**Background**

A rental firm hires out surveillance drones by the day to security crews, event organisers and search teams. It wants a small electric quadcopter with a stabilised zoom camera. Each unit meets a new crew almost every week. It is landed hard, packed away wet, and put together by people who may have seen it once.

**Goals**

- Hover for 40 minutes on one charge, with the camera and radio running.
- Turn the camera all round without an end stop, and tilt it from 30° above the horizon to straight down.
- Let the crew set it up without tools, and change a rotor arm, landing gear, camera head or battery the same way. None of these may fit in a wrong place.
- Keep the rotors from starting while hands are near them, until the operator deliberately allows it.
- Keep the radio link alive if the camera head develops an electrical fault.

**Constraints**

- 300 aircraft a year.
- Less than 2 kg ready to fly, which is the licence class limit.
- Take off from a 1.1 m square pad.
- No packed piece longer than 550 mm, with the propellers left on.
- Battery of 160 Wh at most, the airline limit for carriage with approval.
- Landings of 10 g.
- The camera head stays 25 mm clear of level ground in every position it can take.
- Use in light rain and dust.
- The camera is the firm's standard 12 V zoom block: 24 x 24 mm, 46 mm long with its lens barrel, 33 g, held by two M2 threads 14 mm apart.
- Aim for a build cost of €4,500 an aircraft, and no more than €20,000 of tooling in all.

The designer's answer:

### What 2 kg and 40 minutes ask of the rotors

At a budget of 1,995 g the aircraft weighs 19.6 N, so each rotor lifts 4.9 N in a hover. With 432 mm (17 inch) propellers the ideal air speed through the disc is √(4.9 / (2 × 1.225 × 0.147)) = 3.7 m/s, and the ideal power 72 W. I allow 139 W for the rotors and 23 W for electronics, 162 W in all. Forty minutes then takes 108 Wh.

Twelve 18650 cells of 3.6 V and 3.0 Ah hold 130 Wh, so 83% is used. Eighteen would hold 194 Wh, over the airline limit.

| Choice | Taken | Why the others lose |
|---|---|---|
| Propellers | four of 17 inch | 13 inch needs about 205 W and flies 32 minutes. 20 inch fits the pad (1,072 mm with the same gaps) but needs longer arms and heavier rotors, and mass is the tightest target. |
| Arms | plug-on | A fixed frame is 744 mm from arm tip to arm tip. A folding arm packs well, but a broken one means opening the wiring. |
| Tubes and plates | carbon arms, deck and bottom plate; 7075 legs | All in 7075, the aircraft is about 56 g over 2 kg. Carbon costs more, and a knock can leave damage that a hirer doesn't see, so the arms are test-loaded between hires. Carbon legs would save about 12 g more, but their metal thread ends would plug into a 4.5 mm bore and yield at 480 MPa × 7.5 mm³ / 171 mm = 21 N sideways at the foot, half of what a plain leg bears. |
| Battery | on top | Below, it takes the camera's room and needs longer legs. |
| Nylon shapes | sintered | There are 14 different ones. At several thousand euros a mould they break the tooling limit. |

The rotors stand on a 488 mm square, which leaves 56 mm between discs. Each motor gives 17 N and 0.4 N m at full throttle. A hover needs about 0.4 × 4.9 / 17 = 0.12 N m, against 0.2 N m rated.

### Arms that come off with their propellers

Each arm is a 15 mm square carbon tube with 0.5 mm walls, 292 mm long. Packed with a blade turned along it, it measures 485 mm. It slides 54 mm onto a spigot, and two thumb screws pull its bottom wall against the spigot. A blind-mate connector closes on the way. Four coding bores, filled differently at each corner, keep an arm with the wrong rotor direction out.

Full thrust gives 17 N × 181 mm × 8.5 mm / 808 mm⁴ = 32 MPa at the puck's cable hole, the worst in the free tube. A 10 g landing on one leg is harder: 196 N × 142 mm × 8.6 mm / 1,335 mm⁴ = 179 MPa at the spigot's root, where 6061 yields near 275 MPa.

Legs screw on by hand. A hardened stud's plain 5 mm shank carries the bending, and its thread only draws the leg up. The leg yields first where its socket ends, at 480 MPa × 16.7 mm³ / 180 mm = 45 N sideways at the foot. Rubber grips at more than 45 / 196 = 0.23, so a drifting 10 g landing on one leg bends it. The stud then presses on the arm's lower wall with 45 N × 210 mm / 14.5 mm = 650 N, or 260 MPa at the edge of its hole. Its M3 screw pulls sideways on the upper wall with 650 − 45 = 605 N, or 605 N / (3 mm × 0.5 mm) = 403 MPa if friction carries none of it. A test has to show that the carbon bears both. The bent leg stays open: a stronger leg and reinforced arm holes have to be worked out, or the firm has to agree to lose legs, which it hasn't yet.

If the aircraft tips over a lost leg, a blade meets the ground at a lean of arctan(236 / 561) = 23°. From touchdown on, the flight board is therefore set to stop the rotors at 15°. How surely it tells a touchdown, and how soon it stops them, has to be tested before release.

### Balancing a nose camera against the battery

The camera head's pan axis lies 62 mm ahead of centre, clear of the radio's cooling fins. The cells lie 31 mm behind centre: 0.564 kg × 31 mm = 17 kg mm, against 0.275 × 62 = 17 for the payload. Hood, rangefinder and satellite receivers in front help to offset the power board, radio and battery shells behind. The receivers sit 173 mm out on the front arms, away from the battery leads.

### A ball that turns without winding up its wires

Pan, roll and tilt use like hollow-shaft motors, 0.04 N m rated and 0.08 N m peak. Reaching 120°/s in 0.1 s takes about 0.23 kg × (0.04 m)² × 21 rad/s² = 0.008 N m in pan, the heaviest axis.

The pan axis runs 22 mm behind the ball's centre, through the centre of mass of what it turns. Directly above the ball, a 20° lean in flight would load it with 0.23 × 9.81 × sin 20° × 0.022 = 0.017 N m, over 40% of its rating.

A slip ring makes pan endless. Pins stop roll at ±47° and tilt at 47° up and 92° down, so handling can't wind up the wires.

The head hangs on a three-lug bayonet with uneven lug spacing. A ball plunger clicks it home and a thumb screw locks it. Its plate rests on top of four silicone dampers, which stand on a ring below. The 27 N of a 10 g landing presses them together, and the plate is too wide to fall through the ring if one tears.

### Current, faults and cables

The pack gives 162 / 21.6 = 7.5 A in a hover and 43 A at full throttle, or 21.5 A a cell against 30 A allowed. Blade contacts take 60 A.

Radio and video encoder have a 1.5 A fuse. The payload has its own 1.85 A limiter, meant to keep the link on during a short there. Pulling the safety key holds all four motor signals low. Once airborne, the flight board keeps them enabled until landing.

Three phase wires run inside each arm. In the gimbal, supply, data and video pass through the hollow shafts, and soft clamps hold them in the ducts between.

### How the pieces are made at 300 a year

| Pieces | Material | Process |
|---|---|---|
| Deck, bottom plate | carbon sheet | milled, edges sealed with resin |
| Arms | carbon tube | sawn, drilled in jigs, edges sealed with resin |
| Motor backings | 7075 | laser-cut, anodised |
| Legs | 7075 tube | sawn, drilled in jigs, painted |
| Root blocks, pan arm, yoke, camera carrier | 6061 | milled |
| Gimbal housings, hubs, coupling | 6061 | turned, then drilled or milled |
| Leg studs; trunnion | 42CrMo4; stainless 303 | turned |
| Heat plate, sensor bracket, duct covers | 5052 | laser-cut, bracket bent |
| Hood, tub, pucks, ball, battery shells | PA12 | sintered |
| Gimbal mount plates | phenolic laminate | routed |
| Feet | EPDM | moulded |
| Boards | FR4 | assembled |

The dampers grip a 1.5 mm panel, and at that thickness laminate weighs about half as much as aluminium. Sintering asks for 0.5 mm of play across fits and metal inserts for threads that are used again.

Motors, propellers, speed controller, radio, encoder, rangefinder, receivers, slip ring, connectors and cells are bought.

### Building and mending it

Root blocks go on the bottom plate, then power electronics, belly plate and deck. Flight board, battery tray, tub and hood follow. The gimbal is built from the pan housing outward and twisted in. Arms, legs, propellers and battery come last. In service, the duct covers peel off to reach the gimbal's wires, the yoke's once the side caps are unscrewed.

Between hires, the workshop puts each arm upside down on a spare root block and hangs 4 kg from its motor. That is 39 N, against 17 N at full thrust. An arm that cracks or stays bent is scrapped.

### Check against the brief

- **40 minutes:** to be tested. It holds on paper at 1,995 g, 13 g above the estimate below: 40 minutes use 108 of the pack's 130 Wh.
- **Under 2 kg:** to be tested. With arms, deck and bottom plate in 7075, pieces and wire would add up to an estimated 2,056 g, 3% over. Carbon takes off 45% of the arms' 94 g and the plates' 70 g, at a higher price: 2,056 − 74 = 1,982 g. Only 18 g is left, so the first aircraft has to be weighed. Its thin arms have to be tested at their screw and leg holes, and knocked arms have to show that the test load between hires finds hidden damage.
- **Camera travel:** met when level, with endless pan and 45° up to 90° down, against 30° up and 90° down asked. In a 20° lean only 45 − 20 = 25° up is left ahead, so the upper travel and its stop have to move by 5°. Looking back, 90 − 20 = 70° down is left, so the head has to pan round to see straight down. Legs and antennas cross the picture at some bearings, and arms, rotors and body block part of the view upward.
- **No tools, no wrong fit:** met for arms, legs, camera head and battery. Coding pegs, uneven lugs and two ribs in the battery tray keep wrong fits out, and all legs are alike. Propellers still need a 2 mm hexagon key.
- **Safe rotors:** met while the key is out. The hand that fits it is still near the rotors, and from then on only the flight board holds them. It is set to keep them still for 10 s after the key goes in, and then until the operator, standing clear, arms them by remote control; after landing it disarms them again. This has to be tested before release.
- **Radio survives a payload fault:** to be tested. Both share one 12 V supply, and the payload's limiter has to hold it up during a short. The head's data and video wires end in the encoder, which also feeds the radio, so its inputs must be protected against 12 V.
- **1.1 m pad:** met, 920 mm.
- **550 mm packed:** met, 485 mm.
- **160 Wh:** met, 130 Wh.
- **10 g landing:** missed when drifting onto one leg, which needs the stronger leg and arm holes named above. Upright, to be tested: the spigot's root stays under yield, at 179 of 275 MPa, but fatigue at its sharp shoulders isn't worked out; the rest of the load path, from feet and legs to frame screws, dampers and gimbal, is not proved.
- **25 mm ground clearance:** met at rest, 40 mm level and 30 mm at the roll stop. In a hard landing the dampers may give only 5 mm more, which has to be measured.
- **Rain and dust:** to be tested. Gaskets and drains protect the electronics, but the tub has air slots. If spray gets through, they need baffles or the boards a coating; neither is in the model yet.
- **Camera block:** met; it bolts to the carrier through two holes 14 mm apart. Its 24 mm body sits between cheeks 44 mm apart, and its barrel ends 1 mm behind the window.
- **Cost and tooling:** not costed. Sintered shells, laser-cut sheet and a single rubber mould serve them; carbon tube and sheet add to the cost, and so thin a tube may need a mandrel of its own. Quotes have to be held against €4,500 and €20,000 before release.

One more weak spot remains. With arms and plates as stiff as aluminium, the arms' first bending mode is estimated at 48 Hz, between hover (39 Hz) and full throttle (73 Hz), so climbs pass through it. The tube is ordered with 70 GPa along its length to match, but the carbon plates give more and can bring the mode nearer to hover. The propellers are therefore balanced before they are fitted, and the flight board has a notch filter, which a tap test on the first frame has to place. The filter steadies the controls, not the arms: if the mode lies at hover speed, the plates must be stiffened.

design.py (build123d, millimetres) builds the pieces and their assembly, and ends with product, the parts list, where each made piece names the folder of its shop programs. Its other words: bodies: what moves as one, the first standing still; joins: how the copies of a body hold; joints: a tree, each at 0 in the pose drawn; stops: copies that meet at the end of a range; order: each copy with the way it comes from, and how far; show: about six seconds of the product at work; in_place: wound, tied or threaded where it sits; yearly: how many are made in a year; spec: the ratings, loads, sizes and flows of such a product; drives: what moves each axis; tools: tool points with their payload; balances: it walks, flies, swims or balances; harnesses: wires and cables with their ends, holds and runs, cut to length. Part 1 of 3:

FILE: design.py
"""Quadcopter surveillance drone of the 2 kg class, with a three-axis ball gimbal. The nose points to -y."""
import math
from functools import cache

from build123d import *


# ---------------------------------------------------------------- airframe
ARM_ANGLES = (225, 315, 45, 135)  # front right, front left, rear left, rear right
ROTOR_R = 345
ARM = 15
ARM_WALL = 0.5
ARM_START, ARM_END = 76, 368
LEG_R, LEG_HEIGHT, LEG_D, LEG_WALL = 218, 195, 6.5, 1
ARM_BORE = ARM - 2 * ARM_WALL
ARM_Z = LEG_HEIGHT + ARM / 2
ROOT_HEIGHT = ARM + 1  # the tubes slide in clear of both plates
BAY_Z, SEAM_Z = ARM_Z - ROOT_HEIGHT / 2, ARM_Z + ROOT_HEIGHT / 2
FRAME = 0.8
PLATE = 1.5
DECK_Z, FLOOR_Z = SEAM_Z + FRAME, BAY_Z - FRAME
M2_CLEAR, M25_CLEAR, M3_CLEAR, M2_SINK = 2.2, 2.7, 3.2, 4.5
LEAD_IN = 0.3
EDGE_BREAK = 0.25  # on the sheet edges that a hand meets
TUBE_PLAY, PRINT_PLAY = 0.25, 0.5  # across a tube's bore, and across a sintered fit
PITCH = {2: 0.4, 2.5: 0.45, 3: 0.5, 4: 0.7, 6.35: 0.706}

# Arm joint, measured outward from the arm's inner end
ROOT_LENGTH, ROOT_WIDTH, ROOT_WAIST = 20, 21, 4
SPIGOT, SPIGOT_LENGTH, SPIGOT_LEAD = ARM_BORE - TUBE_PLAY, 54, 0.6
SPIGOT_ZS = (-ARM_BORE / 2, SPIGOT - ARM_BORE / 2)  # two thumb screws clamp the tube's bottom wall to the underside
CHANNEL, CHANNEL_FLOOR = 10, -4.8
ROOT_HOLES = [(x, y) for x in (-17, -5) for y in (-7.75, 7.75)]
ARM_SCREWS, ARM_SCREW_HOLE, ARM_SCREW_LENGTH, CLINCH_HOLE = [(24, 0), (42, 0)], 3.4, 5, 4.2
CONNECTOR, CONNECTOR_LENGTH, CONNECTOR_GAP, CONNECTOR_FLOAT, PHASE_PITCH = 9.8, 8, 0.6, 0.35, 3
EAR_SPAN, EAR, EAR_Z = 12.4, 2.9, 2.8  # the ears place each half of the connector along the arm
EAR_SLOT, EAR_SLOT_Z = tuple(SPIGOT_LENGTH - (CONNECTOR_LENGTH + side * (EAR + 0.1)) / 2 for side in (1, -1)), EAR_Z - 0.1
PHASE_Z, SIGNAL_Z, CODE_Z, CODE_D = 0.4, 3.6, -2.9, 1.5
CODE_YS, ARM_CODES = (-3.3, -1.1, 1.1, 3.3), ((0, 2), (1, 3), (0, 3), (1, 2))  # the bores of each arm's plug that hold a peg; its socket holds the other two
CARRIER_LENGTH, CARRIER_SCREW_X = 16, 12.5

# Arm tip
PLUG_LENGTH, PLUG_CAP = 5.5, 4
SEAT_D, SEAT, SEAT_BORE, SEAT_VENT_D = 32, 3, 12, 4.5
BACKING_SIZE, BACKING, DRIVER_HOLE = (34, 13), 1, 6.2
LEAD_R, LEAD_HOLE = 303, 6
STUD_D, STUD_COLLAR, STUD_SHANK, STUD_THREAD, STUD_PITCH, STUD_TAP, STUD_BORE = 5, 1.5, 13, 7, 0.5, 6.5, 2.5
LEG_SOCKET_D, LEG_SOCKET, LEG_TAP = 5.1, 14, 22
LEG_STEM_D = LEG_D - 2 * LEG_WALL - TUBE_PLAY
FOOT, FOOT_STEM = 5, 6
LEG_LENGTH = LEG_HEIGHT - STUD_COLLAR - FOOT

# Rotors
MOTOR_D, MOTOR_HEIGHT, SHAFT_D = 44.5, 22, 4
MOTOR_Z = LEG_HEIGHT + ARM + SEAT
MOTOR_HOLES = [(-12.5, 0), (12.5, 0), (0, -12.5), (0, 12.5)]  # standard motor face, 4 x M3 on 25
MOTOR_VENT_R, MOTOR_VENT_D = 11.3, 7
PROP_HOLES = [(-6, 0), (6, 0)]  # standard propeller face, 2 x M3 at 12
PROP_HUB, CAP_D, CAP = 4, 18, 2
PROP_ANGLES = (-37, 33, -44, 38)
THRUST = 17  # newtons from one rotor at full throttle, on a fresh pack
# radius, chord, leading edge ahead of the pitch axis, twist, thickness, height
BLADE = [(4, 18, 9, 0, 3.4, 2), (16, 19, 9.5, 4, 3.6, 2), (30, 22, 10.5, 14, 3.6, 2), (45, 31, 13.5, 21, 3.3, 2.4), (64, 42, 17, 21, 3, 2.8), (86, 41, 17.5, 17.5, 2.6, 3.2),
         (120, 32, 14, 13, 2.1, 3.2), (160, 24, 10.5, 10, 1.6, 3.2), (195, 17, 7, 8, 1.2, 3.6), (209, 11, 3.5, 7, 1, 4.2), (216, 4, -2, 7, 0.7, 5)]
AEROFOIL = [(1, 0), (0.7, 0.36), (0.35, 0.55), (0.08, 0.33), (0, 0), (0.08, -0.3), (0.35, -0.45), (0.7, -0.3), (1, -0.12)]

# Satellite pucks, from the arm's axis: height, diameter, width over the flats
PUCK_R, PUCK_WALL, PUCK_SPLIT = 173, 1.2, 14
PUCK = [(7.5, 38, 19), (12, 55, 34), (15.5, 55, 34), (21, 43, 26)]
SADDLE_LENGTH, SADDLE_WIDTH, SADDLE_SLEEVE = 30, 19, 4
PUCK_HOLES, PUCK_BOARD_Z, PUCK_SCREW_Z, PUCK_LEAD_X, PUCK_LEAD_D = [(-19, 0), (19, 0)], 13, 10, -9, 7

# ---------------------------------------------------------------- body; heights from the seam
WALL = 1
NOSE, SHOULDER, HIP = (31, -105), (65, -72), (65, 114)
TAIL = (42, 130)
BODY = [(*NOSE, 20), (*SHOULDER, 20), (*HIP, 6), (*TAIL, 6)]
BAND, BELLY = 7, -35
HOOD_REAR, HOOD_HEIGHT, HOOD_TOP, BROW = -29, 48, 40, (22, -85, 43)
SNOUT_Y, SNOUT_FACE, SNOUT_SIDE, CHIN = -110, 25.5, 27.5, -27
EYE_X, EYE_Z, EYE_D = 6, -16, 11.5
DECK_FRONT = [(30, -102.5, 18), (62.5, -71, 18)]
GASKET_OUTER = [(29.5, -101.5, 17), (61.5, -70.5, 17), (61.5, -31, 3)]
GASKET_INNER = [(28.3, -98.5, 14), (58.5, -69.2, 14), (58.5, -34, 2)]
FOAM, GASKET, GASKET_SQUEEZE = 1, 3, 1
LUG = 2.5
HOOD_BOSSES = [(-22.5, -94.5), (22.5, -94.5)]
HOOD_LUGS = [(-54, -24), (54, -24)]
TRAY_LUGS = [(x, y) for y in (-5, 88) for x in (-46, 46)]
TUB_POSTS = HOOD_LUGS + TRAY_LUGS
KEY_AT, KEY_ANGLE, KEY_Z = (-56, 24), 151, 6.5

# Boards and units inside
PCB = 1.6
FLIGHT_SIZE, FLIGHT_Y, FLIGHT_SPACER, GROMMET_FLANGE, GROMMET_HOLE = (64, 40), -70, 10, 1.2, 4.2
FLIGHT_HOLES = [(x, y) for y in (-16, 16) for x in (-24, 24)]
FLIGHT_Z = DECK_Z + FLIGHT_SPACER + GROMMET_FLANGE
POWER_SIZE, POWER_Y, BOARD_SPACER = (60, 44), 56, 3
POWER_HOLES = [(x, y) for y in (-18, 18) for x in (-26.5, 26.5)]
BOARD_Z = BAY_Z + BOARD_SPACER
ESC, HEAVY_HOLE = 42, 3.4
POWER_IN, POWER_OUT = [(-8, 16), (8, 16)], [(-4.5, -17), (4.5, -17)]  # plus, minus
ESC_HOLES = [(x, y) for y in (-15.25, 15.25) for x in (-15.25, 15.25)]  # standard 30.5 stack
HEAT_WIDTH, HEAT_Y, HEAT, HEAT_SPACER, THERMAL_PAD = 82, (-22, 53), 1, 15, 0.5
HEAT_HOLES = [(x, y) for y in (-15, 20) for x in (-34, 34)]
HEAT_Z = FLOOR_Z - HEAT_SPACER
FIN, FIN_PITCH, FIN_HEIGHT, FINS, FIN_YS = 0.25, 5.5, 22, 12, (-2, 36)
MODULE, MODULE_HEIGHT, VIDEO_Y, RADIO_Y = (46, 24), 8, -5, 39
MODULE_HOLES = [(-19, 0), (19, 0)]
MODULE_Z = HEAT_Z + THERMAL_PAD
ANTENNAS, ANTENNA_TIP, SMA_HOLE = [(-32, 44), (32, 44)], 77, 6.5  # SMA bulkhead, 1/4-36
RANGER, RANGER_BACK, RANGER_SCREW_X, RANGER_SCREW_Z = (35, 13, 21), -95.4, 14.5, BAY_Z + 7.5
BRACKET, BRACKET_WIDTH, BRACKET_GAP, BRACKET_FOOT, BRACKET_HEIGHT = 1, 38, 20, 12, 11
BRACKET_HOLES = [(-14.5, 7.5), (14.5, 7.5)]

# Battery, from the middle of its underside
PACK, PACK_HEIGHT, PACK_Y = (80, 124), 44, 36
TRAY_SKIN, TRAY_GAP, TRAY_GASKET = 0.8, 0.8, 1.2  # a closed floor with a squeezed gasket on each side
TRAY_FLOOR, TRAY_WALL, TRAY_RIM, TRAY_HEIGHT = TRAY_SKIN + 2 * TRAY_GAP, 1.5, 8, 13
TRAY_KEY_XS, TRAY_KEY = (-26, 26), (3, 1.7)  # ribs that let the pack in one way only
PACK_Z = DECK_Z + TRAY_FLOOR
CELL_D, CELL_LENGTH, CELL_PITCH = 18.4, 65, 18.6  # 18650 cells
CELL_YS, CELL_ZS = [-51.3 + CELL_PITCH * i for i in range(6)], (10.4, 29.7)
COMB_X, COMB = 20, 2
CELL_CAP_D, CELL_RING = 9, 0.3
THERMISTOR_D, THERMISTOR_X, THERMISTOR_YS = 2.4, 14, [CELL_YS[i] + CELL_PITCH / 2 for i in (2, 3)]
THERMISTOR_Z = CELL_ZS[1] + math.sqrt((CELL_D + THERMISTOR_D) ** 2 - CELL_PITCH**2) / 2
STRIP, STRIP_WIDTH, TAB, END_TAB, END_TAB_SHIFT, TAB_TOP = 0.3, 8, 4, 10, 3, 41.2
MONITOR, MONITOR_Z = 0.8, 39.6
TAB_X = (CELL_LENGTH + STRIP) / 2
TABS = [(-TAB_X, CELL_YS[0] + END_TAB_SHIFT), *[(TAB_X * (-1) ** i, CELL_YS[i] + CELL_PITCH / 2) for i in range(5)], (-TAB_X, CELL_YS[5] + END_TAB_SHIFT)]  # from minus to plus
TAB_SLOTS = [(0.5, width + 0.4) for width in (END_TAB, *[TAB] * 5, END_TAB)]
PACK_BOSS, PACK_HOLES = 2.4, [(x, y) for y in (-58, 58) for x in (-36, 36)]
PACK_CLEAR, PACK_RECESS = 2.6, 0.25  # ISO 273 coarse for M2, between two sintered pieces; a head that is off centre still lies flush
CONTACT_Y, CONTACT_HOLES, BLADE_XS = 56, [(-18, 0), (18, 0)], (-8, -3, 3, 8)
CONTACT_NECK, BLADE_HEIGHT = (21.6, 5.6), 8
STRAP_Y, STRAP_WIDTH, STRAP, STRAP_BAR_D, STRAP_BAR = 4, 38, 1.5, 5, (46.5, 4.5)

# ---------------------------------------------------------------- gimbal
PAN_Y = -62
STANDOFF, RING_BORE, DAMPER, DAMPER_HOLE = 35, 42, 8, 6.5
DAMPERS = [(x, y) for y in (-26, 26) for x in (-28, 28)]
STANDOFFS = [(x, y) for y in (-11, 11) for x in (-31, 31)]
RING_Z = FLOOR_Z - STANDOFF - PLATE
DAMPED_Z = RING_Z + PLATE + DAMPER
# Bayonet
SOCKET_D, SOCKET, SOCKET_LIP, BAYONET_D, CONTACT_D, CONTACT_FLAT = 36, 6, 2, 22, 12, 4.5
LUG_ANGLES, LUG_R, LUG_D, LUG_PLAY, TWIST = (25, 160, 270), 10.5, 6, 0.5, 35
LUG_ROOT, LUG_LEAD, GATE_ROUND = 1.8, 0.8, 2.2
CLOCK_PIN = (9.2, LUG_ANGLES[0])  # radius and angle
SOCKET_HOLE_R, SOCKET_HOLE_ANGLES = 15.6, (60, 195, 297)
COUPLING_FLANGE, COUPLING_SPIGOT, COUPLING_LUGS, COUPLING_BORE, COUPLING_RECESS = 2, 5, (4.1, 7.9), 14, 24.5
COUPLING_Z = DAMPED_Z - SOCKET + SOCKET_LIP - COUPLING_LUGS[0]
COUPLING_SCREW_ANGLES, COUPLING_NECK = (90, 210, 330), BAYONET_D - 0.4
LOCK_DEPTH, LOCK_Z, LOCK_LENGTH = 2, DAMPED_Z - SOCKET / 2 - COUPLING_Z, 20
# A plunger's ball clicks into the plug, and keeps the payload home until the thumb screw is tight
DETENT_ANGLE, DETENT_HOLE, DETENT_DEPTH, PLUNGER_R = 315, 2, 1.2, 11.25
BALL_PLUNGER_D = 4  # thread, M
BALL_PLUNGER_L = 9  # body length, without the nose
BALL_PLUNGER_NOSE = 2.5  # ball diameter
BALL_PLUNGER_S = 0.8  # stroke; the nose stands out as far
BALL_PLUNGER_SLOT = 0.6  # screwdriver slot's width; 0 with a hexagon socket
BALL_PLUNGER_HEX = 0  # hexagon socket across flats; 0 with a slot
BALL_PLUNGER_DEEP = 0.7  # depth of the slot or socket
# Gimbal motors
SERVO_D, SERVO, SERVO_BORE, SERVO_PILOT, STATOR_R, ROTOR_HOLE_R, SERVO_PAD_R, SERVO_WINDOW = 28, 12, 7, 10, 9, 7, 4.7, 12
PAN_D, PAN_SEAT_Z, PAN_WEB, CUP_WALL = 33, 146.5, 1.5, 1
HUB_D, HUB, HEAD_BORE, HUB_SINK = 25, 6, 4.2, 2.5
# From here on, measured from where the roll and tilt axes meet
PAN_OFFSET = 22  # the pan axis runs behind the ball, through the centre of mass of all that it turns
BALL_Y = PAN_Y - PAN_OFFSET
BALL_Z, BALL_X, BALL_R, BALL_FLAT, BALL_WALL = 74, -2.5, 34, 25.5, 1.1
WINDOW_D, WINDOW_Y, LENS_D, BEZEL_D = 22, -28, 19.5, 30
BALL_HOLES = [(x, z) for z in (-21, 21) for x in (-13, 13)]
NECK_WIDTH, NECK, NECK_NOSE, NECK_FOOT, NECK_KNEE, NECK_BEND = 15, 10, PAN_OFFSET - 10, -13, 25, 11
NECK_TOP = PAN_SEAT_Z - SERVO - HUB - BALL_Z
LINK_WALL, COVER, WIRE_PORT, WIRE_PORT_OFFSET, WIRE_HOLE, BUSH = 1.5, 0.6, 9, 2, SERVO_BORE, 0.75
CLAMP, CLAMP_BORES = 2, {"motor": (2, -3.6), "bus": (2, 0), "video": (1.4, 3.2)}  # diameter and place for each lead
SPLITTER = (3.6, 12.5, 9)
YOKE_X, YOKE_Y, YOKE, YOKE_HEIGHT, YOKE_BEND, YOKE_NOSE = 43.5, 52, 7.5, 16, 26, -12
ROLL_D, ROLL_FLOOR, ROLL_SKIRT = 36, 2, 17
ROLL_SEAT_Y = YOKE_Y + HUB + SERVO
NECK_Y = ROLL_SEAT_Y + ROLL_FLOOR
SIDE_FLOOR, SIDE_D, SIDE_RIM_D, SIDE_END_D, SIDE_END = 1, 35, 39, 32.5, 45
TILT_SEAT_X = YOKE_X - YOKE - SIDE_FLOOR
BALL_GAP, BED = 0.6, 0.2
CAP_HOLES = [(-7.5, -5), (-7.5, 5)]
CARRIER_WIDTH, CARRIER_FLOOR, MOTOR_CHEEK, IDLER_CHEEK, CAMERA = 18, 2.5, 3, 4, 24
CAMERA_HOLES = [(-7, 0), (7, 0)]
BEARING_BORE, BEARING_D, BEARING, BOND = 4, 9, 4, 0.02  # 684 bearing, set in retaining compound
TRUNNION_LENGTH, TRUNNION_SINK, TRUNNION_TAP = TILT_SEAT_X + BALL_X - BALL_FLAT, 3.5, 4
# End stops, 2 degrees beyond the working travel
ROLL_STOP, TILT_STOPS = 47, (-47, 92)
PIN_D, PIN_SEAT, ROLL_PIN_R, ROLL_NOTCH, TILT_PIN_R = 2, 1.98, 17.5, 2, 9.5


# ---------------------------------------------------------------- features that many pieces share
def polar(radius, angle):
    return radius * math.cos(math.radians(angle)), radius * math.sin(math.radians(angle))


def both_sides(points):
    """Points of the +x side, then their mirror images in reverse, so that an outline closes."""
    return [*points, *[(-p[0], *p[1:]) for p in reversed(points) if p[0]]]


def both_flanks(points):
    """The same for points of the +y side."""
    return [*points, *[(p[0], -p[1], *p[2:]) for p in reversed(points)]]


def outline(corners, plane=Plane.XY):
    """A sketch through corners (u, v) or (u, v, radius)."""
    points, turns = [Vector(c[:2]) for c in corners], []
    for before, point, after, corner in zip(points[-1:] + points, points, points[1:] + points[:1], corners):
        back, on = (before - point).normalized(), (after - point).normalized()
        half, radius = math.radians(back.get_angle(on)) / 2, corner[2] if len(corner) == 3 else 0
        reach, rise = radius / math.tan(half), radius / math.sin(half) - radius
        turns.append([point + back * reach, point + (back + on).normalized() * rise, point + on * reach] if radius else [point])
    with BuildSketch(plane) as sketch:
        with BuildLine():
            for turn, following in zip(turns, turns[1:] + turns[:1]):
                if len(turn) == 3:
                    ThreePointArc(*turn)
                Line(turn[-1], following[0])
        make_face()
    return sketch.sketch


def turned(profile, mode=Mode.ADD):
    """Revolves (radius, z) corners about z."""
    revolve(outline(profile, Plane.XZ), Axis.Z, mode=mode)


def rod(d, start, end, mode=Mode.ADD):
    way = Vector(end) - Vector(start)
    with Locations(Plane(start, z_dir=way)):
        Cylinder(d / 2, way.length, align=(Align.CENTER, Align.CENTER, Align.MIN), mode=mode)


def hole(d, start, end):
    rod(d, start, end, Mode.SUBTRACT)


def posts(d, places, z0, z1, mode=Mode.ADD):
    with Locations(*[(x, y, (z0 + z1) / 2) for x, y in places]):
        Cylinder(d / 2, abs(z1 - z0), mode=mode)


def holes(d, places, z0, z1):
    posts(d, places, z0, z1, Mode.SUBTRACT)


def block(xs, ys, zs, mode=Mode.ADD, radius=0):
    """A box between pairs of coordinates; a single number is a width about zero."""
    (x0, x1), (y0, y1), (z0, z1) = (sorted(s) if isinstance(s, tuple) else (-s / 2, s / 2) for s in (xs, ys, zs))
    corners = [(x, y, radius) if radius else (x, y) for x, y in ((x0, y0), (x1, y0), (x1, y1), (x0, y1))]
    extrude(outline(corners, Plane.XY.offset(z0)), z1 - z0, dir=(0, 0, 1), mode=mode)


def pocket(xs, ys, zs, radius=0):
    block(xs, ys, zs, Mode.SUBTRACT, radius)


def faceted(facets, inside, inset):
    """A body that is symmetric about x = 0, cut to flat facets of three points each and moved in by inset."""
    with BuildPart() as body:
        Box(400, 400, 400)
        for a, b, c in (map(Vector, facet) for facet in facets):
            normal = (b - a).cross(c - a).normalized()
            normal *= math.copysign(1, normal.dot(Vector(inside) - a))
            origin = a + normal * inset
            for side in (1, -1) if abs(normal.X) > 1e-6 else (1,):
                split(bisect_by=Plane((side * origin.X, origin.Y, origin.Z), z_dir=(side * normal.X, normal.Y, normal.Z)))
    return body.part


def across(a, b):
    """A facet that runs across the aircraft through two (y, z) points."""
    return (0, *a), (1, *a), (0, *b)


def lengthwise(a, b):
    """A facet that runs along the aircraft through two (x, z) points."""
    return (a[0], 0, a[1]), (a[0], 1, a[1]), (b[0], 0, b[1])


def cross(radius):
    return [(-radius, 0), (radius, 0), (0, -radius), (0, radius)]


def shifted(places, dy):
    return [(x, y + dy) for x, y in places]


def on_arm(angle, u, v=0):
    """The (x, y) of a place u along an arm and v to its left."""
    (c, s) = polar(1, angle)
    return u * c - v * s, u * s + v * c


AXIS = [(0, 0)]
ROOT_SCREWS = [on_arm(a, ARM_START + x, y) for a in ARM_ANGLES for x, y in ROOT_HOLES]
MOTOR_VENTS = [polar(MOTOR_VENT_R, a) for a in range(45, 360, 90)]
SOCKET_HOLES = [polar(SOCKET_HOLE_R, a) for a in SOCKET_HOLE_ANGLES]
TILT_PIN_SPREAD = (TILT_STOPS[1] - TILT_STOPS[0]) / 2 + 2 * math.degrees(math.asin(PIN_D / 2 / TILT_PIN_R))
TILT_PIN = polar(TILT_PIN_R, 270 - sum(TILT_STOPS) / 2)  # (y, z); it hangs straight down in the middle of its travel
TILT_STOP_PINS = [polar(TILT_PIN_R, 270 + side * TILT_PIN_SPREAD) for side in (-1, 1)]


# ---------------------------------------------------------------- centre frame
GNSS_WAYS = [on_arm(a, 65) for a in ARM_ANGLES[:2]]
RANGER_WAY, WAY_D, LEAD_SLOT, LEAD_SLOT_Y = (44, -73), 9.8, (52, 12), -42
FLOOR_SLOT_YS = (-34, 27)  # ways for the belly's leads


def lead_slot(y):
    pocket(LEAD_SLOT[0], (y - LEAD_SLOT[1] / 2, y + LEAD_SLOT[1] / 2), (0, FRAME), 3)


def make_deck():
    with BuildPart() as deck:
        step = HOOD_REAR + 0.3
        extrude(outline(both_sides([*DECK_FRONT, (DECK_FRONT[1][0], step + 1, 2), (SHOULDER[0], step + 3.5), *BODY[2:]])), FRAME, dir=(0, 0, 1))
        holes(M25_CLEAR, ROOT_SCREWS + HOOD_BOSSES + TUB_POSTS + shifted(FLIGHT_HOLES, FLIGHT_Y) + shifted(CONTACT_HOLES, PACK_Y + CONTACT_Y), 0, FRAME)
        holes(6.2, [KEY_AT], 0, FRAME)
        holes(WAY_D, [*GNSS_WAYS, RANGER_WAY], 0, FRAME)
        lead_slot(LEAD_SLOT_Y)  # way for the flight board's leads
        pocket(34, (-86, -56), (0, FRAME), 5)  # lightening
        pocket(60, (-18, 22), (0, FRAME), 8)  # way to the speed controller
        pocket(54, (28, 84), (0, FRAME), 5)  # headroom over the power board
        pocket(22, (PACK_Y + CONTACT_Y - 3, PACK_Y + CONTACT_Y + 3), (0, FRAME), 2)
    return deck.part


def edge_guard(width, length, radius):
    """Lines an opening of a frame plate where leads pass; its flange lies on top."""
    with BuildPart() as guard:
        for grow, zs, mode in ((1.2, (FRAME, FRAME + 0.8), Mode.ADD), (-0.15, (-0.6, FRAME), Mode.ADD), (-0.95, (-0.6, FRAME + 0.8), Mode.SUBTRACT)):
            if width == length:
                posts(width + 2 * grow, AXIS, *zs, mode)
            else:
                block(width + 2 * grow, length + 2 * grow, zs, mode, radius + grow)
    return guard.part


def make_hole_guard():
    return edge_guard(WAY_D, WAY_D, WAY_D / 2)


def make_slot_guard():
    return edge_guard(*LEAD_SLOT, 3)


def make_bottom_plate():
    half, tip, waist = ROOT_WIDTH / 2 + 1, ARM_START - 1, 38
    root = half * math.sqrt(2)
    front, rear = ARM_ANGLES[1], ARM_ANGLES[2]
    with BuildPart() as plate:
        extrude(outline(both_sides([(20, -93, 3), (36, -79, 4), (36, -36 - root, 3), (*on_arm(front, tip, -half), 3), (*on_arm(front, tip, half), 3), (waist, root - waist, 6),
                                    (waist, waist - root, 6), (*on_arm(rear, tip, -half), 3), (*on_arm(rear, tip, half), 3), (36, 36 + root, 2), (31, 79, 4)])), FRAME, dir=(0, 0, 1))
        holes(M25_CLEAR, ROOT_SCREWS + HEAT_HOLES + shifted(POWER_HOLES, POWER_Y) + shifted(BRACKET_HOLES, RANGER_BACK), 0, FRAME)
        holes(M3_CLEAR, ESC_HOLES + shifted(STANDOFFS, PAN_Y), 0, FRAME)
        for width, ys in ((42, (-78, -50)), (20, (-19, 12)), (34, (43, 71))):
            pocket(width, ys, (0, FRAME), 4)
        for y in FLOOR_SLOT_YS:
            lead_slot(y)
    return plate.part


def root_outline():
    half, spigot, middle = ROOT_WIDTH / 2, SPIGOT / 2, (ROOT_HOLES[0][0] + ROOT_HOLES[2][0]) / 2
    side = [(-ROOT_LENGTH, half, 1.5), (-2.2, half, 1), (-2.2, spigot, 2.2), (SPIGOT_LENGTH - 1.5, spigot), (SPIGOT_LENGTH, spigot - SPIGOT_LEAD)]
    with BuildSketch() as sketch:
        add(outline(both_flanks(side)))
        with Locations((middle, half), (middle, -half)):
            Circle(ROOT_WAIST, mode=Mode.SUBTRACT)
    return sketch.sketch


def make_root_block():
    with BuildPart() as root:
        extrude(root_outline(), ROOT_HEIGHT / 2, both=True)
        for side, z in zip((-1, 1), SPIGOT_ZS):
            pocket((0, SPIGOT_LENGTH), ROOT_WIDTH, (z, side * ARM))  # the tube stops on these shoulders
        chamfer(root.faces().sort_by(Axis.X)[-1].edges().filter_by(Axis.Y), SPIGOT_LEAD)
        pocket((-ROOT_LENGTH, SPIGOT_LENGTH), CHANNEL, (CHANNEL_FLOOR, ARM))
        pocket(EAR_SLOT, ROOT_WIDTH, (EAR_SLOT_Z, ARM))
        holes(2.5, ROOT_HOLES, -ARM, ARM)
        holes(CLINCH_HOLE, ARM_SCREWS, -ARM, 0)
    return root.part


def make_clinch_nut():
    with BuildPart() as clinch:
        turned([(1.5, -0.9), (CLINCH_HOLE / 2, -0.9), (CLINCH_HOLE / 2, 0), (3.15, 0), (3.15, 1.5), (1.5, 1.5)])
    return clinch.part


CONTACTS = [*[(2, y, PHASE_Z) for y in (-PHASE_PITCH, 0, PHASE_PITCH)], *[(0.6, y, SIGNAL_Z) for y in (-2.25, -0.75, 0.75, 2.25)]]


def connector_body(side):
    """The housing of either half, on that side of its mating face, with its ears and four coding bores."""
    back = side * CONNECTOR_LENGTH
    block((0, back), CONNECTOR, (CHANNEL_FLOOR, CHANNEL_FLOOR + CONNECTOR))
    block(((back - EAR) / 2, (back + EAR) / 2), EAR_SPAN, (EAR_Z, CHANNEL_FLOOR + CONNECTOR + 1.6))
    for y in CODE_YS:
        hole(CODE_D, (0, y, CODE_Z), (back - side, y, CODE_Z))


def make_arm_socket():
    with BuildPart() as socket:
        connector_body(-1)
        for d, y, z in CONTACTS:
            with Locations(Plane((0, y, z), z_dir=(1, 0, 0))):
                CounterSinkHole(d / 2, d / 2 + CONNECTOR_FLOAT, 5.5, 90)
    return socket.part


def make_arm_plug():
    with BuildPart() as plug:
        connector_body(1)
        for d, y, z in CONTACTS:
            rod(d, (0, y, z), (-5.4, y, z))
        chamfer(plug.edges().group_by(Axis.X)[0], 0.2)
    return plug.part


def make_coding_peg():  # enters ahead of the contacts and centres the plug; on a wrong corner it meets another peg
    r = CODE_D / 2
    with BuildPart() as peg:
        turned([(0, -7), (r, -7), (r, 0), (r - 0.1, 0), (r - 0.1, 6), (0.2, 7), (0, 7)])
    return peg.part


def make_plug_carrier():  # the plug drops in from above and floats; the tube's top wall shuts it in
    size, ears, play = ARM_BORE - PRINT_PLAY, CONNECTOR_LENGTH / 2, CONNECTOR_FLOAT
    with BuildPart() as carrier:
        block((0, CARRIER_LENGTH), size, (-ARM_BORE / 2, size - ARM_BORE / 2))
        chamfer([*carrier.edges().filter_by(Axis.X), *carrier.faces().sort_by(Axis.X)[-1].edges()], 0.6)
        pocket((0, CONNECTOR_LENGTH + play), CONNECTOR + 2 * play, (CHANNEL_FLOOR - play, ARM))
        pocket((0, CARRIER_LENGTH), CONNECTOR + 2 * play, (-1.4, ARM))
        pocket((ears - EAR / 2 - 0.2, ears + EAR / 2 + 0.2), ARM, (EAR_Z - play, ARM))
        holes(1.7, [(CARRIER_SCREW_X, 0)], -ARM, 0)
    return carrier.part


# ---------------------------------------------------------------- arms and legs
def arm_holes(front):
    """Place on the wall, way in, diameter and depth of each hole; x runs from the arm's inner end."""
    up, down, one, both = (0, 0, 1), (0, 0, -1), 3, ARM + 2
    rows = [*[(ARM_START + x, up, ARM_SCREW_HOLE, one) for x, _ in ARM_SCREWS], (ARM_START + SPIGOT_LENGTH + CONNECTOR_GAP + CARRIER_SCREW_X, up, 2.4, one),
            (LEG_R, up, STUD_D + 0.1, one), (LEG_R, down, M3_CLEAR, one), (LEAD_R, down, LEAD_HOLE, one),
            *[(ROTOR_R + x, way, d, one) for x, _ in MOTOR_HOLES[:2] for way, d in ((down, M3_CLEAR), (up, DRIVER_HOLE))]]
    if front:
        rows += [(PUCK_R, (0, 1, 0), SADDLE_SLEEVE + 0.1, both), (PUCK_R + PUCK_LEAD_X, down, PUCK_LEAD_D, one)]
    return [(Vector(r - ARM_START, 0, 0) - Vector(way) * ARM / 2, Vector(way), d, depth) for r, way, d, depth in rows]


def arm_tube(front):
    with BuildPart() as arm:
        with BuildSketch(Plane.YZ):
            Rectangle(ARM, ARM)
            Rectangle(ARM_BORE, ARM_BORE, mode=Mode.SUBTRACT)
        extrude(amount=ARM_END - ARM_START)
        for at, way, d, depth in arm_holes(front):
            hole(d, at, at + way * depth)
    return arm.part


def make_front_arm():
    return arm_tube(front=True)


def make_rear_arm():
    return arm_tube(front=False)


def make_end_plug():
    with BuildPart() as plug:
        block((-PLUG_LENGTH, 0), ARM_BORE - PRINT_PLAY, ARM_BORE - PRINT_PLAY)
        chamfer(plug.faces().sort_by(Axis.X)[0].edges(), 0.6)
        block((0, PLUG_CAP), ARM, ARM)
        chamfer(plug.faces().sort_by(Axis.X)[-1].edges(), 1)
        pocket((-PLUG_LENGTH, PLUG_CAP - 1.5), 10.5, 10.5)  # lightening
    return plug.part


def make_motor_backing():  # lies in the tube under its top wall, and spreads the motor bolts' heads
    with BuildPart() as backing:
        block(*BACKING_SIZE, (0, BACKING), radius=2)
        holes(M3_CLEAR, MOTOR_HOLES[:2], 0, BACKING)
    return backing.part


def make_motor_seat():
    with BuildPart() as seat:
        posts(SEAT_D, AXIS, 0, SEAT)
        holes(SEAT_BORE, AXIS, 0, SEAT)
        holes(SEAT_VENT_D, MOTOR_VENTS, 0, SEAT)
        holes(M3_CLEAR, MOTOR_HOLES, 0, SEAT)
    return seat.part


def make_leg_stud():  # the plain shank carries the leg's bending; the thread at its tip only draws the leg up to the collar
    top, tip, r, bore = ARM - ARM_WALL, -STUD_COLLAR - STUD_SHANK - STUD_THREAD, STUD_D / 2, STUD_BORE / 2
    with BuildPart() as stud:
        turned([(bore, top), (r - LEAD_IN, top), (r, top - LEAD_IN), (r, 0), (LEG_D / 2, 0), (LEG_D / 2, -STUD_COLLAR), (r, -STUD_COLLAR), (r, tip + 0.5), (r - 0.5, tip), (bore, tip)])
        holes(3, AXIS, top - STUD_TAP, top)
    return stud.part


def make_leg():
    with BuildPart() as leg:
        posts(LEG_D, AXIS, 0, LEG_LENGTH)
        holes(LEG_D - 2 * LEG_WALL, AXIS, 0, LEG_LENGTH)
        holes(STUD_D, AXIS, LEG_LENGTH - LEG_TAP, LEG_LENGTH)
        with Locations((0, 0, LEG_LENGTH)):
            CounterSinkHole(LEG_SOCKET_D / 2, LEG_SOCKET_D / 2 + LEAD_IN, LEG_SOCKET, 90)
    return leg.part


def make_foot():
    with BuildPart() as foot:
        turned([(0, 0), (LEG_D / 2 - 0.1, 0, 2.5), (LEG_D / 2, FOOT), (LEG_STEM_D / 2, FOOT), (LEG_STEM_D / 2 - 0.1, FOOT + FOOT_STEM, 0.5), (0, FOOT + FOOT_STEM)])
    return foot.part


def grommet(flange_d, hole_d, bore, panel, flange):
    with BuildPart() as ring:
        edge = 0.4 * flange
        turned([(bore / 2, -flange), (flange_d / 2, -flange, edge), (flange_d / 2, 0), (hole_d / 2, 0), (hole_d / 2, panel), (flange_d / 2, panel),
                (flange_d / 2, panel + flange, edge), (bore / 2, panel + flange)])
    return ring.part


# ---------------------------------------------------------------- rotors
MOTOR_BEARING_ZS, STATOR_Z, TEETH = (2, 12.5), (7.5, 13.5), 18


def make_motor_base():
    with BuildPart() as base:
        turned([(4.5, 0), (SEAT_D / 2, 0), (SEAT_D / 2, 3.4), (SEAT_D / 2 - 0.6, 4), (6.5, 4), (6.5, 16.5), (4.5, 16.5), (4.5, 12.5), (3.8, 12.5), (3.8, 6), (4.5, 6)])
        holes(3, MOTOR_HOLES, 0, 4)
        holes(MOTOR_VENT_D, MOTOR_VENTS, 0, 4)
    return base.part


def make_motor_stator():
    with BuildPart() as stator:
        with BuildSketch(Plane.XY.offset(STATOR_Z[0])):
            Circle(12)
            with PolarLocations(15.5, TEETH):
                Rectangle(8, 1.8)
            with PolarLocations(19.3, TEETH):
                Rectangle(1, 5)
            Circle(6.5, mode=Mode.SUBTRACT)
        extrude(amount=STATOR_Z[1] - STATOR_Z[0])
    return stator.part


def make_motor_windings():
    with BuildPart() as windings:
        with BuildSketch(*[Plane((*polar(12.5, a), sum(STATOR_Z) / 2), x_dir=(0, 0, 1), z_dir=(*polar(1, a), 0)) for a in range(0, 360, 360 // TEETH)]):
            RectangleRounded(10, 4.2, 1.8)
            Rectangle(6, 1.8, mode=Mode.SUBTRACT)
        extrude(amount=6.2)
        turned([(13, 5), (14.5, 5), (14.5, 6), (13, 6)])  # the links from coil to coil
    return windings.part


def make_motor_magnet_ring():
    with BuildPart() as ring:
        with BuildSketch(Plane.XY.offset(5.5)):
            Circle(MOTOR_D / 2)
            Circle(MOTOR_D / 2 - 0.8, mode=Mode.SUBTRACT)
            with PolarLocations(20.9, 24):
                Rectangle(1.4, 4.2)
        extrude(amount=8.5)
    return ring.part


def make_motor_bell():
    r = MOTOR_D / 2
    with BuildPart() as bell:
        turned([(0, 0.6), (2, 0.6), (2, 1.4), (1.6, 1.4), (1.6, 2), (2, 2), (2, 16.5), (2.8, 16.5), (2.8, 17), (10, 17), (r - 1.3, 15.6), (r - 1.3, 14), (r, 14), (r, 15.8), (r - 1, 16.8),
                (9, 19), (9, MOTOR_HEIGHT), (2, MOTOR_HEIGHT), (2, MOTOR_HEIGHT + 5.5), (1.6, MOTOR_HEIGHT + 5.9), (0, MOTOR_HEIGHT + 5.9)])
        with BuildSketch(Plane.XY.offset(14)):
            Circle(r - 1.8)
            Circle(10.5, mode=Mode.SUBTRACT)
            with PolarLocations(15, 5, 10):
                Rectangle(14, 3, mode=Mode.SUBTRACT)
        extrude(amount=6, mode=Mode.SUBTRACT)
        holes(3, PROP_HOLES, 17, MOTOR_HEIGHT)
    return bell.part


def propeller(hand):
    """hand is 1 for anticlockwise from above, -1 for clockwise."""
    with BuildPart() as prop:
        for radius, chord, lead, twist, thick, height in BLADE:
            points = [(hand * (lead - chord * s), thick * t) for s, t in AEROFOIL]
            with BuildSketch(Plane((radius, 0, height), x_dir=(0, *polar(1, hand * twist)), z_dir=(1, 0, 0))):
                with BuildLine():
                    Spline(*points)
                    Line(points[-1], points[0])
                make_face()
        add(loft().rotate(Axis.Z, 180))
        posts(21, AXIS, 0, PROP_HUB)
        holes(19, AXIS, PROP_HUB, 2 * PROP_HUB)
        holes(19, AXIS, -PROP_HUB, 0)
        holes(SHAFT_D + 0.05, AXIS, 0, PROP_HUB)
        holes(M3_CLEAR, PROP_HOLES, 0, PROP_HUB)
    return prop.part


def make_propeller_cap():
    with BuildPart() as cap:
        turned([(0, 0), (CAP_D / 2, 0), (CAP_D / 2, CAP - 0.5), (CAP_D / 2 - 0.5, CAP), (0, CAP)])
        holes(SHAFT_D + 0.2, AXIS, 0, CAP)
        holes(M3_CLEAR, PROP_HOLES, 0, CAP)
    return cap.part


# ---------------------------------------------------------------- satellite pucks
@cache
def puck_form(inset):
    rows = [(PUCK[0][0] + inset, *PUCK[0][1:]), (PUCK[1][0] + inset / 2, *PUCK[1][1:]), (PUCK[2][0] - inset / 3, *PUCK[2][1:]), (PUCK[3][0] - inset, *PUCK[3][1:])]
    shrink = (inset / 3, inset, inset, inset / 2)
    with BuildPart() as puck:
        turned([(0, rows[0][0]), *[(d / 2 - s, z) for (z, d, _), s in zip(rows, shrink)], (0, rows[-1][0])])
        extrude(outline(both_sides([(w / 2 - s, z) for (z, _, w), s in zip(rows, shrink)]), Plane.YZ), PUCK[1][1], both=True, mode=Mode.INTERSECT)
    return puck.part


def make_puck_base():
    with BuildPart() as base:
        add(puck_form(0))
        add(puck_form(PUCK_WALL), mode=Mode.SUBTRACT)
        posts(7, PUCK_HOLES, ARM / 2, PUCK_BOARD_Z)
        add(puck_form(0), mode=Mode.INTERSECT)
        split(bisect_by=Plane.XY.offset(PUCK_SPLIT), keep=Keep.BOTTOM)
        extrude(outline(both_sides([(SADDLE_LENGTH / 2 - 2, 0.5 - ARM / 2, 2), (SADDLE_LENGTH / 2, ARM / 2)]), Plane.XZ), SADDLE_WIDTH / 2, both=True)
        pocket(2 * SADDLE_LENGTH, ARM + 0.1, ARM)
        hole(M25_CLEAR, (0, -ARM, 0), (0, ARM, 0))
        holes(2.5, PUCK_HOLES, 0, PUCK_BOARD_Z)
        holes(4.6, PUCK_HOLES, 0, PUCK_SCREW_Z)
        posts(PUCK_LEAD_D - PRINT_PLAY, [(PUCK_LEAD_X, 0)], ARM_BORE / 2 - 0.3, ARM / 2 + 0.5)  # a spout that lines the tube's hole
        holes(PUCK_LEAD_D - 2.3, [(PUCK_LEAD_X, 0)], 0, PUCK_BOARD_Z)
    return base.part


def make_puck_lid():
    with BuildPart() as lid:
        add(puck_form(0))
        add(puck_form(PUCK_WALL), mode=Mode.SUBTRACT)
        posts(5.5, PUCK_HOLES, PUCK_SPLIT, PUCK[-1][0])
        add(puck_form(0), mode=Mode.INTERSECT)
        split(bisect_by=Plane.XY.offset(PUCK_SPLIT))
        holes(1.7, PUCK_HOLES, PUCK_SPLIT, PUCK_SPLIT + 6)
    return lid.part


def make_gnss_receiver():
    with BuildPart() as receiver:
        with BuildSketch():
            Circle(24)
            Rectangle(48, 29, mode=Mode.INTERSECT)
        extrude(amount=1)
        block(25, 25, (1, 5), radius=3)  # standard ceramic patch
        block((-4, 12), 12, (-2.4, 0))
        holes(2.4, PUCK_HOLES, 0, 1)
    return receiver.part


# ---------------------------------------------------------------- shells
@cache
def hood_form(inset):
    facets = [across((NOSE[1], 0), BROW[1:]), ((*NOSE, 0), (*SHOULDER, 0), BROW), lengthwise((SHOULDER[0], 0), (HOOD_TOP, HOOD_HEIGHT)),
              across(BROW[1:], (HOOD_REAR, HOOD_HEIGHT)), across((HOOD_REAR, 0), (HOOD_REAR, 1)), across((0, -10), (1, -10))]
    with BuildPart() as hood:
        add(faceted(facets, (0, -50, 20), inset))
        fillet([e for e in hood.edges() if abs(e.tangent_at().Z) > 0.5 and e.center().Y < -50], 22 - inset)
        fillet([e for e in hood.faces().sort_by(Axis.Z)[-1].edges() if e.center().Y < HOOD_REAR - 5], 6 - inset)
        split(bisect_by=Plane.XY)
    return hood.part


def make_hood():
    flange = FRAME + GASKET - GASKET_SQUEEZE
    with BuildPart() as hood:
        add(hood_form(0))
        with BuildPart(mode=Mode.SUBTRACT):
            add(hood_form(WALL))
            pocket(200, 300, (flange, flange + WALL))
            extrude(outline(both_sides(GASKET_INNER)), 5, dir=(0, 0, 1))  # leaves a flange over the gasket
        with BuildPart():  # the brow over the rangefinder
            add(snout_form(0, 4))
            split(bisect_by=Plane.XY)
            split(bisect_by=Plane((0, SNOUT_Y, 0.8), z_dir=(0, 1, -2.5)))
            add(hood_form(WALL / 2), mode=Mode.SUBTRACT)
        pocket(2 * DECK_FRONT[1][0] + 0.6, (HOOD_REAR - 3, HOOD_REAR), (0, FRAME))
        for x, y in HOOD_BOSSES:
            posts(7, [(x, y)], FRAME, 8)
            block((x - 3, x + 3), (y - 7, y), (flange, flange + 3.5))
        for x, y in HOOD_LUGS:
            posts(8, [(x, y)], FRAME, FRAME + LUG)
            block((x - 4, x + 4), (HOOD_REAR - 1, y), (FRAME, FRAME + LUG))
        holes(3.5, HOOD_BOSSES, FRAME, 7)
        holes(2.9, HOOD_LUGS, 0, 5)
    return hood.part


def make_hood_gasket():
    with BuildPart() as gasket:
        extrude(outline(both_sides(GASKET_OUTER)), GASKET, dir=(0, 0, 1))
        extrude(outline(both_sides(GASKET_INNER)), GASKET, dir=(0, 0, 1), mode=Mode.SUBTRACT)
    return gasket.part


def snout_form(inset, top):
    return faceted([across((SNOUT_Y, 0), (SNOUT_Y, 1)), ((SNOUT_FACE, SNOUT_Y, 0), (SNOUT_FACE, SNOUT_Y, 1), (SNOUT_SIDE, SNOUT_Y + 3, 0)), lengthwise((SNOUT_SIDE, 0), (SNOUT_SIDE, 1)),
                    across((SNOUT_Y, CHIN), (SNOUT_Y + 4, BELLY)), across((0, BELLY), (1, BELLY)), across((0, top), (1, top)), across((-66, 0), (-66, 1))], (0, -90, -10), inset)


def tub_form(inset):
    z = -BAND
    facets = [across((-103, z), (-82, BELLY)), ((30, -103, z), (63, -71, z), (45, -67, BELLY)), lengthwise((63, z), (59, BELLY)), ((63, 113, z), (41, 128, z), (48, 110, BELLY)),
              across((128, z), (114, BELLY)), across((0, BELLY), (1, BELLY)), across((0, z + 2 * inset), (1, z + 2 * inset))]
    with BuildPart() as tub:
        add(faceted(facets, (0, 0, -20), inset))
        fillet([e for e in tub.edges() if abs(e.tangent_at().Z) > 0.5], 18 - inset)
        fillet(tub.faces().sort_by(Axis.Z)[0].edges(), 8 - inset)
        with BuildPart() as band:
            with BuildSketch():
                add(outline(both_sides(BODY)))
                if inset:
                    offset(amount=-inset)
            extrude(amount=BAND - inset, dir=(0, 0, -1))
            chamfer(band.faces().sort_by(Axis.Z)[0].edges(), 1.2 - inset / 2)
        add(snout_form(inset, inset))
    return tub.part


def make_tub():
    seat = HEAT_Z - HEAT - SEAM_Z
    with BuildPart() as tub:
        add(tub_form(0))
        with BuildPart(mode=Mode.SUBTRACT):
            add(tub_form(WALL))
            holes(7, TUB_POSTS, BELLY, 0)
            pocket(HEAT_WIDTH, HEAT_Y, (BELLY, seat), 5)  # rim under the heat plate
        pocket(HEAT_WIDTH - 5, (HEAT_Y[0] + 2.5, HEAT_Y[1] - 2.5), (BELLY, seat), 3)
        holes(3.5, TUB_POSTS, -6, 0)
        with Locations((0, 0, ARM_Z - SEAM_Z)), PolarLocations(ARM_START + 20, 4, 45):
            Box(44, ROOT_HEIGHT, ROOT_HEIGHT + 0.4, mode=Mode.SUBTRACT)
        for x in (-EYE_X, EYE_X):
            hole(EYE_D, (x, SNOUT_Y, EYE_Z), (x, SNOUT_Y + 2, EYE_Z))
        pocket(2 * EYE_X, (SNOUT_Y, SNOUT_Y + 2), (EYE_Z - 3, EYE_Z + 3))
        holes(5.8, shifted(STANDOFFS, PAN_Y), BELLY, -20)
        holes(5.5, HOOD_BOSSES, BELLY, -20)  # way to the hood's screws, and drain
        holes(12, [(0, PAN_Y)], BELLY, -20)  # way for the payload's lead
        for x in range(-18, 19, 6):
            pocket((x - 1, x + 1), (112, 130), (-24, -12))  # air leaves here
            pocket((x - 1, x + 1), (-46, -28), (BELLY, -20))  # and comes in here, ahead of the speed controller
    return tub.part


# ---------------------------------------------------------------- boards and units in the body
def make_flight_board():
    with BuildPart() as board:
        block(*FLIGHT_SIZE, (0, PCB), radius=3)
        holes(GROMMET_HOLE, FLIGHT_HOLES, 0, PCB)
    return board.part


def make_flight_board_screw():  # its shoulder comes tight on the spacer, and squeezes the grommet from 4.6 to 4
    top = PCB + 2 * GROMMET_FLANGE
    with BuildPart() as part:
        turned([(0, -4), (0.95, -4), (1.25, -3.7), (1.25, 0), (1.5, 0), (1.5, top), (2.75, top), (2.75, top + 2, 0.2), (0, top + 2)])
        hexagon(2, top + 0.8, top + 2, Mode.SUBTRACT)
    return part.part


def make_power_board():
    with BuildPart() as board:
        block(*POWER_SIZE, (0, PCB), radius=3)
        holes(M25_CLEAR, POWER_HOLES, 0, PCB)
        holes(HEAVY_HOLE, POWER_IN + POWER_OUT, 0, PCB)
    return board.part


def make_speed_controller():
    with BuildPart() as esc:
        block(ESC, ESC, (0, PCB), radius=3)
        block(23, (-14, 13), (PCB, 4.6), radius=1)  # heat spreader over the transistors
        block(11, (-ESC / 2, -15), (PCB, PCB + 4.2))
        holes(M3_CLEAR, ESC_HOLES, 0, PCB)
    return esc.part


def make_heat_plate():
    with BuildPart() as plate:
        block(HEAT_WIDTH, HEAT_Y, (0, HEAT), radius=5)
        holes(M25_CLEAR, HEAT_HOLES + shifted(MODULE_HOLES, VIDEO_Y) + shifted(MODULE_HOLES, RADIO_Y), 0, HEAT)
        holes(SMA_HOLE, ANTENNAS, 0, HEAT)
    return plate.part

def make_heat_fins():  # a folded strip, bonded under the heat plate with heat-conducting epoxy
    length = FIN_YS[1] - FIN_YS[0]
    with BuildPart() as fins:
        block((-FIN / 2, (FINS - 1) * FIN_PITCH + FIN / 2), (0, length), (0, FIN_HEIGHT))
        for k in range(FINS - 1):
            pocket((k * FIN_PITCH + FIN / 2, (k + 1) * FIN_PITCH - FIN / 2), (0, length), (FIN, FIN_HEIGHT) if k % 2 else (0, FIN_HEIGHT - FIN))
    return fins.part


def make_thermal_pad():
    with BuildPart() as pad:
        block(30, MODULE[1] - 2, (0, THERMAL_PAD + 0.1), radius=1)
    return pad.part


def cased_module(ribs):
    with BuildPart() as module:
        block(*MODULE, (0, MODULE_HEIGHT), radius=1.5)
        posts(6, MODULE_HOLES, -THERMAL_PAD, 0)
        holes(2.5, MODULE_HOLES, -THERMAL_PAD, 5)
        with Locations((0, 0, MODULE_HEIGHT)), GridLocations(4, 1, ribs, 1):
            Box(2, 16, 2, mode=Mode.SUBTRACT)
    return module.part


def hexagon(across_flats, z0, z1, mode=Mode.ADD):
    with BuildSketch(Plane.XY.offset(z0)) as sketch:
        RegularPolygon(across_flats / 2, 6, major_radius=False)
    extrude(sketch.sketch, z1 - z0, mode=mode)


def make_antenna_jack():
    with BuildPart() as jack:
        hexagon(8, 0, 2)
        block(6, 6, (2, 10.5))
        posts(6.35, AXIS, -9, 0)
    return jack.part


def make_antenna():
    tip = ANTENNA_TIP - (HEAT_Z - 4)
    with BuildPart() as antenna:
        turned([(0, 0), (4.5, 0), (4.5, -16), (3.3, -22), (2.9, tip, 2), (0, tip)])
        holes(6.35, AXIS, -5, 0)
    return antenna.part


def make_sensor_bracket():
    t = BRACKET
    with BuildPart() as bracket:
        extrude(outline([(0, 0, 2 * t), (BRACKET_FOOT, 0), (BRACKET_FOOT, t), (t, t, t), (t, BRACKET_HEIGHT), (0, BRACKET_HEIGHT)], Plane.YZ), BRACKET_WIDTH / 2, both=True)
        pocket(BRACKET_GAP, (0, 3), (0, BRACKET_HEIGHT))
        holes(M25_CLEAR, BRACKET_HOLES, 0, t)
        for x in (-RANGER_SCREW_X, RANGER_SCREW_X):
            hole(2.4, (x, 0, RANGER_SCREW_Z - BAY_Z), (x, t, RANGER_SCREW_Z - BAY_Z))
    return bracket.part


def make_rangefinder():
    width, depth, height = RANGER
    z = RANGER_SCREW_Z - SEAM_Z - EYE_Z
    with BuildPart() as ranger:
        block(width, (-depth, 0), height, radius=1.5)
        for side in (-1, 1):
            hole(9, (side * EYE_X, -depth, 0), (side * EYE_X, 2.5 - depth, 0))
            hole(2, (side * RANGER_SCREW_X, 0, z), (side * RANGER_SCREW_X, -5, z))
    return ranger.part


def lens(d, edge, crown):
    with BuildPart() as glass:
        with BuildSketch(Plane.XZ):
            with BuildLine():
                Polyline((0, crown), (0, 0), (d / 2, 0), (d / 2, edge))
                TangentArc((0, crown), (d / 2, edge), tangent=(1, 0))
            make_face()
        revolve(axis=Axis.Z)
    return glass.part


def make_key_socket():
    with BuildPart() as socket:
        turned([(0, -6), (3, -6), (3, 0), (5, 0), (5, 10.5, 1), (0, 10.5)])
        hole(3.5, (-2, 0, KEY_Z), (5, 0, KEY_Z))
    return socket.part


def make_safety_key():
    with BuildPart() as key:
        block((5, 24), 9, 7)
        fillet(key.edges(), 1)
        rod(3.5, (-2, 0, 0), (5, 0, 0))
    return key.part


# ---------------------------------------------------------------- battery
def make_battery_tray():  # roofs the power electronics, drains outward, and guides the pack 5 mm before it meets the blades
    width, length = PACK[0] + 0.6, PACK[1] + 0.6
    lugs, floor = shifted(TRAY_LUGS, -PACK_Y), -TRAY_FLOOR
    heads = shifted(ROOT_SCREWS[8:], -PACK_Y) + shifted(CONTACT_HOLES, CONTACT_Y)
    y0, y1 = STRAP_Y - STRAP_WIDTH / 2 - 0.3, STRAP_Y + STRAP_WIDTH / 2 + 0.3
    neck = (CONTACT_NECK[1] + PRINT_PLAY) / 2
    with BuildPart() as tray:
        block(width + 2 * TRAY_WALL, length + 2 * TRAY_WALL, (floor, TRAY_HEIGHT), radius=5.8)
        for x, y in lugs:
            posts(8, [(x, y)], floor, floor + LUG)
            block((0, x), (y - 4, y + 4), (floor, floor + LUG))
        for side in (-1, 1):
            x, z = side * STRAP_BAR[0], STRAP_BAR[1]
            rod(STRAP_BAR_D, (x, y0, z), (x, y1, z))
            for ys in ((y0 - 3, y0), (y1, y1 + 3)):
                block((0, x + side * 3), ys, (1, TRAY_RIM))
        pocket(width, length, (0, TRAY_HEIGHT), 4.3)
        chamfer(tray.faces().sort_by(Axis.Z)[-1].inner_wires()[0].edges(), 0.8)
        pocket(2 * width, length - 24, (TRAY_RIM, TRAY_HEIGHT))  # only the corners stand full height
        pocket(width - 36, 2 * length, (TRAY_RIM / 2, TRAY_HEIGHT))
        pocket(width - 6, length, (-TRAY_GAP, 0), 1.5)
        pocket(width - 6, 2 * length, (floor, floor + TRAY_GAP))
        for y in (-48, -28, 36):
            pocket(2 * width, (y - 2.5, y + 2.5), (-TRAY_GAP, 1.5))  # drains
        for x in (-32.5, 32.5):
            pocket((x - 2.5, x + 2.5), (0, length), (-TRAY_GAP, 1.5))
        for x in TRAY_KEY_XS:
            block((x - TRAY_KEY[0] / 2, x + TRAY_KEY[0] / 2), (PACK[1] / 2 - TRAY_KEY[1], length / 2 + 1), (-TRAY_GAP, TRAY_HEIGHT))
        posts(7, [(x, y) for x, y in heads if abs(x) < width / 2], -TRAY_GAP, 0)
        holes(5.4, heads, floor, -TRAY_GAP)  # room for the deck's screw heads
        pocket(CONTACT_NECK[0] + PRINT_PLAY, (CONTACT_Y - neck, CONTACT_Y + neck), (floor, 0), 2)
        holes(2.9, lugs, floor, TRAY_RIM)
    return tray.part


def make_tray_gasket():  # runs round the deck's windows
    with BuildPart() as gasket:
        block(66.5, (-58, 63), (0, TRAY_GASKET), radius=5)
        pocket(60.5, (-55, 60), (0, TRAY_GASKET), 2)
    return gasket.part


def make_contact_gasket():  # the pack presses it shut round the blades
    with BuildPart() as gasket:
        block(CONTACT_NECK[0] + 6, CONTACT_NECK[1] + 6, (0, TRAY_GASKET), radius=5)
        pocket(*CONTACT_NECK, (0, TRAY_GASKET), 2)
    return gasket.part


def make_deck_contact():
    seat = PACK_Z - SEAM_Z
    with BuildPart() as contact:
        block(2 * CONTACT_HOLES[1][0] + 7, 8, (-10, 0), radius=1)
        block(*CONTACT_NECK, (0, seat - 0.1), radius=2)
        for x in BLADE_XS:
            block((x - 0.4, x + 0.4), 4, (0, seat + BLADE_HEIGHT))
        holes(2.5, CONTACT_HOLES, -7, 0)
    return contact.part


def make_pack_socket():
    with BuildPart() as socket:
        block(24, 7, (0, 9))
        for x in BLADE_XS:
            pocket((x - 0.4, x + 0.4), 4.4, (0, 7.5))
    return socket.part


def key_grooves(grow, zs):
    """Room for the tray's ribs in the pack's rear wall, grown all round."""
    half, depth = TRAY_KEY[0] / 2 + PRINT_PLAY + grow, TRAY_KEY[1] + PRINT_PLAY + grow
    for x in TRAY_KEY_XS:
        pocket((x - half, x + half), (PACK[1] / 2 - depth, PACK[1]), zs)


def make_battery_base():
    width, length = (size - 2 * WALL - PRINT_PLAY for size in PACK)
    with BuildPart() as base:
        block(width, length, (0, 6), radius=3)  # a rim that stiffens the floor and centres the case
        pocket(width - 3, length - 3, (0, 6), 8)
        posts(5.3, PACK_HOLES, 0, PACK_BOSS)
        holes(7.5, PACK_HOLES, PACK_BOSS, 6)
        for x in (-COMB_X, COMB_X):
            block((x - 1.5, x + 1.5), length, (0, 6))
        for y in CELL_YS:
            hole(CELL_D, (-CELL_LENGTH / 2, y, CELL_ZS[0]), (CELL_LENGTH / 2, y, CELL_ZS[0]))
        block(*PACK, (0, WALL), radius=4)
        key_grooves(0, (0, WALL))
        key_grooves(WALL + PRINT_PLAY / 2, (WALL, 6))
        block(27, (CONTACT_Y - 4.75, CONTACT_Y + 4.75), (0, 7))
        pocket(24 + PRINT_PLAY, (CONTACT_Y - 3.75, CONTACT_Y + 3.75), (WALL, 7))
        pocket(19, (CONTACT_Y - 2.4, CONTACT_Y + 2.4), (0, 7))
        with Locations(*[Plane((x, y, 0), z_dir=(0, 0, -1)) for x, y in PACK_HOLES]):
            CounterSinkHole(PACK_CLEAR / 2, M2_SINK / 2 + PACK_RECESS, 3, 90)
    return base.part
